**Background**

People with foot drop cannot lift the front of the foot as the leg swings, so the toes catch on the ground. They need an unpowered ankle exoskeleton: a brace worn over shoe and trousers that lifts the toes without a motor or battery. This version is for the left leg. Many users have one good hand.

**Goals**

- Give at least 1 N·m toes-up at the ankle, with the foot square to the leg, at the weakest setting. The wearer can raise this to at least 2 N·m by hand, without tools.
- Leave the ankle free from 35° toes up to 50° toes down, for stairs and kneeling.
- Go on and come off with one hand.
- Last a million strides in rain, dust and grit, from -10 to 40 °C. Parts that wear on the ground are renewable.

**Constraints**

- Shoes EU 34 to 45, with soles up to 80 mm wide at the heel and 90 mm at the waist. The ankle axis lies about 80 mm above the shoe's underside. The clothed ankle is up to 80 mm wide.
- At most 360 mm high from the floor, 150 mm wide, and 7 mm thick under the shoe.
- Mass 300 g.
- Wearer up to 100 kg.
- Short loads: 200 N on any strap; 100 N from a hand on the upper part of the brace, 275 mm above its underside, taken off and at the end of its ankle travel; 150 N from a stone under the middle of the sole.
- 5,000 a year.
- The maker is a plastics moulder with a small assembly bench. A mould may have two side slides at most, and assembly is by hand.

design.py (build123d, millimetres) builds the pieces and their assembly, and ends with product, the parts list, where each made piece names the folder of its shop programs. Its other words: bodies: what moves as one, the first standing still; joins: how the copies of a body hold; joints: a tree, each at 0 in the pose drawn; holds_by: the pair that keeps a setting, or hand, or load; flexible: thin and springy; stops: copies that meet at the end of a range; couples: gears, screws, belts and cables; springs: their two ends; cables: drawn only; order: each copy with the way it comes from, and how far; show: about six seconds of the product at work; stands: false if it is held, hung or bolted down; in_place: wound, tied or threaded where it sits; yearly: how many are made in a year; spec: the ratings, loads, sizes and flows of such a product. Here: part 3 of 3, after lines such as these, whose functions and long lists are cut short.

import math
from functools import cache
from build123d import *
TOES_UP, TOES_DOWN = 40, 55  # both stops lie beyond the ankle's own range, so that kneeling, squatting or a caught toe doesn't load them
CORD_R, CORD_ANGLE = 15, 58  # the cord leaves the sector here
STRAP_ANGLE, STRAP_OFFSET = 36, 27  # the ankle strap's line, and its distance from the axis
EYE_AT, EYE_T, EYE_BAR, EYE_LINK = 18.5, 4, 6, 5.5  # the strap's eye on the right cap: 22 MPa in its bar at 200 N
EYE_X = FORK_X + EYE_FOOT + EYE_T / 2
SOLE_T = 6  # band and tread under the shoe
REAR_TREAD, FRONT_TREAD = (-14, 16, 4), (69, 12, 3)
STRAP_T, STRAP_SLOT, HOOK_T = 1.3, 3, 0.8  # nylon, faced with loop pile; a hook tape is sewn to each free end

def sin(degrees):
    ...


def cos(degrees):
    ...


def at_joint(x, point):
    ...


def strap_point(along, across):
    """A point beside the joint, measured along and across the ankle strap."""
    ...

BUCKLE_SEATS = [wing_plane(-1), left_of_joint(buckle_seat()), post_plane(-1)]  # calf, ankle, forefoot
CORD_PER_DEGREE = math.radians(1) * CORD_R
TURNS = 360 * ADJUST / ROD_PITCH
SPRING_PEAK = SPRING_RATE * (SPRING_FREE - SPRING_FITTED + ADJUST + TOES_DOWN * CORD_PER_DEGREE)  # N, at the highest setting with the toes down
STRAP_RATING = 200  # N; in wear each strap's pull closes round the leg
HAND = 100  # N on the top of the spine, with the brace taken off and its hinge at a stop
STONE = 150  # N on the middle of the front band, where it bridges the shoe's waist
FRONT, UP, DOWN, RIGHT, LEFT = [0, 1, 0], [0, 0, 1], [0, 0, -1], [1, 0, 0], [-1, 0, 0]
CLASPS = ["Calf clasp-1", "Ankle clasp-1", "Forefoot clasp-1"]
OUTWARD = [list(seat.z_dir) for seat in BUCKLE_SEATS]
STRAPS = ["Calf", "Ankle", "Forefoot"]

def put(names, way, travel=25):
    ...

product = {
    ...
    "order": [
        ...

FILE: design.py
        *[step for n in range(3) for step in (put([f"Buckle catch-{n + 1}", f"Catch rivet-{n + 1}"], OUTWARD[n]), put(f"Button screw-{n + 1}", OUTWARD[n]), put(CLASPS[n], OUTWARD[n]))],
        put("Calf pad-1", FRONT, 40), put("Waist lining-1", FRONT, 40), put("Ankle pad-1", LEFT), put("Ankle pad-2", RIGHT),
        # The hook tapes are sewn to the flat straps before these are threaded
        {"put": [f"{name} strap-1" for name in STRAPS], "in_place": "threaded"},
        {"put": [f"{name} hook tape-1" for name in STRAPS], "in_place": "threaded"},
    ],
    "show": [
        {"move": {"support": TURNS / 2}, "seconds": 1.5},  # more support
        {"move": {"ankle": 10}, "seconds": 0.6},  # the foot comes down after heel strike
        {"move": {"ankle": -12}, "seconds": 0.8},  # the shank rolls over the foot
        {"move": {"ankle": 20}, "seconds": 0.7},  # push-off loads the spring
        {"move": {"ankle": 0}, "seconds": 0.5},  # swing: the spring lifts the toes
        {"move": {"ankle": -32}, "seconds": 0.9},  # a step down the stairs
        {"move": {"ankle": 45}, "seconds": 1.1},  # kneeling
        {"move": {"ankle": 0}, "seconds": 0.7},
        {"move": {"support": 0}, "seconds": 1},
    ],
    "stands": False,  # it is worn: the straps hold it on the leg
    "spec": {
        "grams": 300,
        "size": [None, None, 310],
        "work": [{"drive": "ankle", "by": "foot", "out": "plunger", "travel": (TOES_UP + TOES_DOWN) * CORD_PER_DEGREE, "newtons": SPRING_PEAK}],
        "loads": [{"joint": "ankle", "newton_metres": SPRING_PEAK * CORD_R / 1000},
                  {"on": "Spine-1", "newtons": HAND, "way": FRONT, "at": [0, -64, 275]},
                  {"on": "Cradle-1", "newtons": SPRING_PEAK * CORD_R / FRONT_TREAD[0], "way": DOWN, "at": [0, FRONT_TREAD[0], SOLE_T]},
                  {"on": "Cradle-1", "newtons": STONE, "way": UP, "at": [0, FRONT_TREAD[0], FRONT_TREAD[2]]},
                  {"on": "Right joint cap-1", "newtons": STRAP_RATING, "way": [0, cos(STRAP_ANGLE), sin(STRAP_ANGLE)],
                   "at": at_joint(EYE_X, strap_point(EYE_AT + (STRAP_SLOT + EYE_BAR) / 2, STRAP_OFFSET))},
                  *({"on": f"Buckle catch-{n}", "newtons": STRAP_RATING, "way": list(seat.x_dir)} for n, seat in enumerate(BUCKLE_SEATS, 1))],
    },
}
